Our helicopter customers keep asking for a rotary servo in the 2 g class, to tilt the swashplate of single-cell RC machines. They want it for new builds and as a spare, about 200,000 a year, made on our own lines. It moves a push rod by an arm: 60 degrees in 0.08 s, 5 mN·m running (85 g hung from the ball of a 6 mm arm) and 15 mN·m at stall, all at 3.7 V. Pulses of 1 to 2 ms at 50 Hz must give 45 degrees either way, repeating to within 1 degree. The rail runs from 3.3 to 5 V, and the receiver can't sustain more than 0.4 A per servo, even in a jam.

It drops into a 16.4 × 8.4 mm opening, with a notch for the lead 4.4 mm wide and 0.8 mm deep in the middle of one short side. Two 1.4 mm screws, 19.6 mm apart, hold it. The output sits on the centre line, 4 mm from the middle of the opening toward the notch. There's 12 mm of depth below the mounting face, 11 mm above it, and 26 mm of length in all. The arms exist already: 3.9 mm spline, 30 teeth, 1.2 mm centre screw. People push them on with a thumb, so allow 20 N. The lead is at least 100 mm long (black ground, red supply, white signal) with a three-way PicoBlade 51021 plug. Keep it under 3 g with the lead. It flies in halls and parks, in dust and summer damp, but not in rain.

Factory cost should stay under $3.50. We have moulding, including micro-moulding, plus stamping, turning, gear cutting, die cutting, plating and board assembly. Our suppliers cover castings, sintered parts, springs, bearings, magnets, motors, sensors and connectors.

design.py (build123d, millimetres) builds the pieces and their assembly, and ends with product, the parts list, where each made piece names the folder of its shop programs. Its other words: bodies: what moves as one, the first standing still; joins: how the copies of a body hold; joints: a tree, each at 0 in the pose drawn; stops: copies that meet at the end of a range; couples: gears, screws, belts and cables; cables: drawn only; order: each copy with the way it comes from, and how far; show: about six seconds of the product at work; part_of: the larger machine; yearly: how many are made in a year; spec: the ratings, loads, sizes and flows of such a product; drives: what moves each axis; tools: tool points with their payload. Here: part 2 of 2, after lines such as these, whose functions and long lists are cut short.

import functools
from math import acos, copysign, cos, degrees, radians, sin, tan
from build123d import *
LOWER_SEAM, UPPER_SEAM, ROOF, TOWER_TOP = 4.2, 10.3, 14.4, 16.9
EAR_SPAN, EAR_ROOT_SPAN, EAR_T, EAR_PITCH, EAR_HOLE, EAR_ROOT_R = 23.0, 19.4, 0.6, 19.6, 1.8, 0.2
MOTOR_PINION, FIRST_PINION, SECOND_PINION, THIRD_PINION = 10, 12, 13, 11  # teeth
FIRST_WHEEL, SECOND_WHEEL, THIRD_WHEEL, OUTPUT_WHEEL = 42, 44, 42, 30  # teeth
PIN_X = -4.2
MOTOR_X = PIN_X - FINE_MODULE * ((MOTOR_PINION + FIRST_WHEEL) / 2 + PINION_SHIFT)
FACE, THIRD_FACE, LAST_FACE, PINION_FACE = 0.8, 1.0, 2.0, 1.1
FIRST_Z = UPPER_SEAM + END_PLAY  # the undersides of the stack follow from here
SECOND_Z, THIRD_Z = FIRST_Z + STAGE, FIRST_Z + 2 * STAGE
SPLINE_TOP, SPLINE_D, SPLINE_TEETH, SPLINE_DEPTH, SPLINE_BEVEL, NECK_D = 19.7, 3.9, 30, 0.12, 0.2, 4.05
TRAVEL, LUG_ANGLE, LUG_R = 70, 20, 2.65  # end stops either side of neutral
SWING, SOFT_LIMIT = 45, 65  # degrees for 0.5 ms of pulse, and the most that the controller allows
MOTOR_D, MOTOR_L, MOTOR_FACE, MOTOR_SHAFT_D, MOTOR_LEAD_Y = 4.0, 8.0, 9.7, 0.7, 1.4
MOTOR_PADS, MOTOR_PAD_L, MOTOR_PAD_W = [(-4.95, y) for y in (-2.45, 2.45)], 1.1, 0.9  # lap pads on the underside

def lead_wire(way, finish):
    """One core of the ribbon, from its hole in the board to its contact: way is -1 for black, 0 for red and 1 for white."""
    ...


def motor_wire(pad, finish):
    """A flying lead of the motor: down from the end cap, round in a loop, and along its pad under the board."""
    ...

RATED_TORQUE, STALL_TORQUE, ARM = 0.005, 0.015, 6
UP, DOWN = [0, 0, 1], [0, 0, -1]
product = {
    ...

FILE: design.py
    "joins": [
        ["Gear pin-1", "Middle case-1", "press"],  # the fit only locates it: two blind seats shut it in
        ["Motor-1", "Middle case-1", "press"],  # the sleeve centres it, and the bottom cover's post keeps it in
        # Two dabs of flexible UV-curing acrylic in the sleeve's funnel keep the can from turning once damp and warmth have eased the nylon's grip
        ["Motor-1", "Middle case-1", "glue"],
        ["Potentiometer-1", "Middle case-1", "press"],  # a light fit locates it; the bottom cover's pillars hold it
        ["Motor pinion-1", "Motor rotor-1", "press"],  # on the knurl
        ["Output gear-1", "Potentiometer shaft-1", "press"],  # a light push on crush ribs, down to the shaft's end; the flat carries the turn
        ["Control board-1", "Potentiometer-1", "solder"],
        ["Insulating film-1", "Potentiometer-1", "glue"],
    ],
    "joints": [
        # The range lies between the stops; pulses of 1 to 2 ms ask for SWING each way, and U1 allows SOFT_LIMIT at most
        {"name": "output", "type": "hinge", "on": "case", "moves": "output", "at": [0, 0, TOWER_TOP], "axis": UP, "range": [-TRAVEL, TRAVEL]},
        {"name": "third gear", "type": "hinge", "on": "case", "moves": "third gear", "at": [PIN_X, 0, THIRD_Z + THIRD_FACE], "axis": UP},
        # The second gear rests on a boss of the case, but idles on the potentiometer's shaft, which only the output gear turns
        {"name": "second gear", "type": "hinge", "on": "case", "moves": "second gear", "at": [0, 0, SECOND_Z + FACE], "axis": UP},
        {"name": "first gear", "type": "hinge", "on": "case", "moves": "first gear", "at": [PIN_X, 0, FIRST_Z + FACE], "axis": UP},
        {"name": "rotor", "type": "hinge", "on": "case", "moves": "rotor", "at": [MOTOR_X, 0, MOTOR_FACE], "axis": UP},
    ],
    "stops": [{"joint": "output", "at": end, "between": ["Output gear-1", "Top cover-1"]} for end in (-TRAVEL, TRAVEL)],
    "couples": [
        {"follows": "third gear", "drive": "output", "ratio": -OUTPUT_WHEEL / THIRD_PINION, "between": ["Third gear-1", "Output gear-1"]},
        {"follows": "second gear", "drive": "third gear", "ratio": -THIRD_WHEEL / SECOND_PINION, "between": ["Second gear-1", "Third gear-1"]},
        {"follows": "first gear", "drive": "second gear", "ratio": -SECOND_WHEEL / FIRST_PINION, "between": ["Reduction gear-1", "Second gear-1"]},
        {"follows": "rotor", "drive": "first gear", "ratio": -FIRST_WHEEL / MOTOR_PINION, "between": ["Motor pinion-1", "Reduction gear-1"]},
    ],
    # 0.2 mN m x 136 x 0.55 efficiency = 15 mN m at stall; 60 degrees in 0.08 s asks 17,000 rpm of the motor.
    # There is no brake: the powered loop holds the position.
    "drives": [{"joint": "output", "by": ["Motor-1", "Motor rotor-1"], "rated": RATED_TORQUE, "peak": STALL_TORQUE, "speed": 750, "brake": False}],
    "tools": [{"on": "Output gear-1", "at": [0, ARM, SPLINE_TOP], "payload_kg": 0.085}],
    # One rail: 3.3 to 5 V from the receiver (3.7 V nominal), 0.1 A running and 0.3 A at stall, by the red and black cores to J1.
    # Command: 1 to 2 ms pulses by the white core to J1, then through R1 to the controller U1.
    # Motor: bridge Q1 to Q4 (1 A), each gate on a pin of its own with 5 us of dead time, by the red and blue leads at J2.
    # Protection: U1's program chops the drive to 3.7 V, cuts it to a fifth after 0.5 s in a jam, with short tries at two thirds,
    # and stops it when the pulses fail.
    # Neutral: at its first start the closed servo creeps to both stops, and U1 stores the two readings of the wiper.
    # Position: potentiometer RV1 across the rail, soldered into the board by its legs; the wiper reaches U1 through R3.
    # U1 takes the rail, which is its reference, through the filter R6 and C2.
    # The three cores are one ribbon, drawn round where the ridge at the exit dents them
    "cables": [
        lead_wire(-1, "black plastic"),
        lead_wire(0, "#d2323a plastic"),
        lead_wire(1, "white plastic"),
        motor_wire(MOTOR_PADS[0], "blue plastic"),
        motor_wire(MOTOR_PADS[1], "red plastic"),
    ],
    "order": [
        {"put": ["Middle case-1"]},
        {"put": ["Gear pin-1"], "from": UP, "travel": 4},
        {"group": "motor", "steps": [
            {"put": ["Motor-1", "Motor rotor-1"]},
            {"put": ["Motor pinion-1"], "from": UP, "travel": 3}]},
        {"put": ["@motor"], "from": DOWN, "travel": 12},  # glued at once, while the sleeve's funnel lies open
        # Soldered in a jig outside the case, with both faces of the board open: first the lead, which comes with its plug,
        # from the top face; then the potentiometer's legs from below, with the ribbon folded back. U1 is programmed here
        {"group": "sensor and board", "steps": [
            {"put": ["Control board-1"]},
            {"put": ["Plug housing-1", "Plug contact-1", "Plug contact-2", "Plug contact-3"], "from": UP, "travel": 5},
            {"group": "sensor", "steps": [
                {"put": ["Potentiometer-1", "Potentiometer shaft-1"]},
                {"put": ["Insulating film-1"], "from": DOWN, "travel": 6}]},
            {"put": ["@sensor"], "from": UP, "travel": 4}]},
        {"put": ["@sensor and board"], "from": DOWN, "travel": 16},
        # The motor's leads are lapped onto their pads, which stand proud of the case, and the ribbon is laid in the hood's arch
        {"put": ["Bottom cover-1"], "from": DOWN, "travel": 5},
        # The potentiometer is set to neutral, and the gears go on greased; the pillars back the push on the output gear
        {"put": ["Reduction gear-1"], "from": UP, "travel": 8},
        {"put": ["Second gear-1"], "from": UP, "travel": 7},
        {"put": ["Third gear-1"], "from": UP, "travel": 6},
        {"put": ["Thrust washer-1"], "from": UP, "travel": 5},
        {"put": ["Output gear-1"], "from": UP, "travel": 5},
        {"put": ["Top cover-1"], "from": UP, "travel": 11},
        {"put": ["Top screw-1", "Top screw-2"], "from": UP, "travel": 17},
        {"put": ["Bottom screw-1"], "from": DOWN, "travel": 14},
    ],
    "show": [
        {"move": {"output": SWING}, "seconds": 0.8},
        {"move": {"output": -SWING}, "seconds": 1.2},
        {"move": {"output": 15}, "seconds": 0.6},
        {"move": {"output": -15}, "seconds": 0.4},
        {"move": {"output": SOFT_LIMIT}, "seconds": 1},
        {"move": {"output": -SOFT_LIMIT}, "seconds": 1.3},
        {"move": {"output": 0}, "seconds": 0.7},
    ],
    "spec": {
        "grams": 2.5,
        "volts": 3.7,
        # Stall; the push rod's force at stall; a thumb that presses the arm on
        "loads": [
            {"joint": "output", "newton_metres": STALL_TORQUE},
            {"on": "Output gear-1", "newtons": 1000 * STALL_TORQUE / ARM, "way": [1, 0, 0], "at": [0, 0, SPLINE_TOP]},
            {"on": "Output gear-1", "newtons": 20, "way": DOWN, "at": [0, 0, SPLINE_TOP]},
        ],
        "mates": [["Top cover-1", f"holes {EAR_PITCH}"]],
    },
}
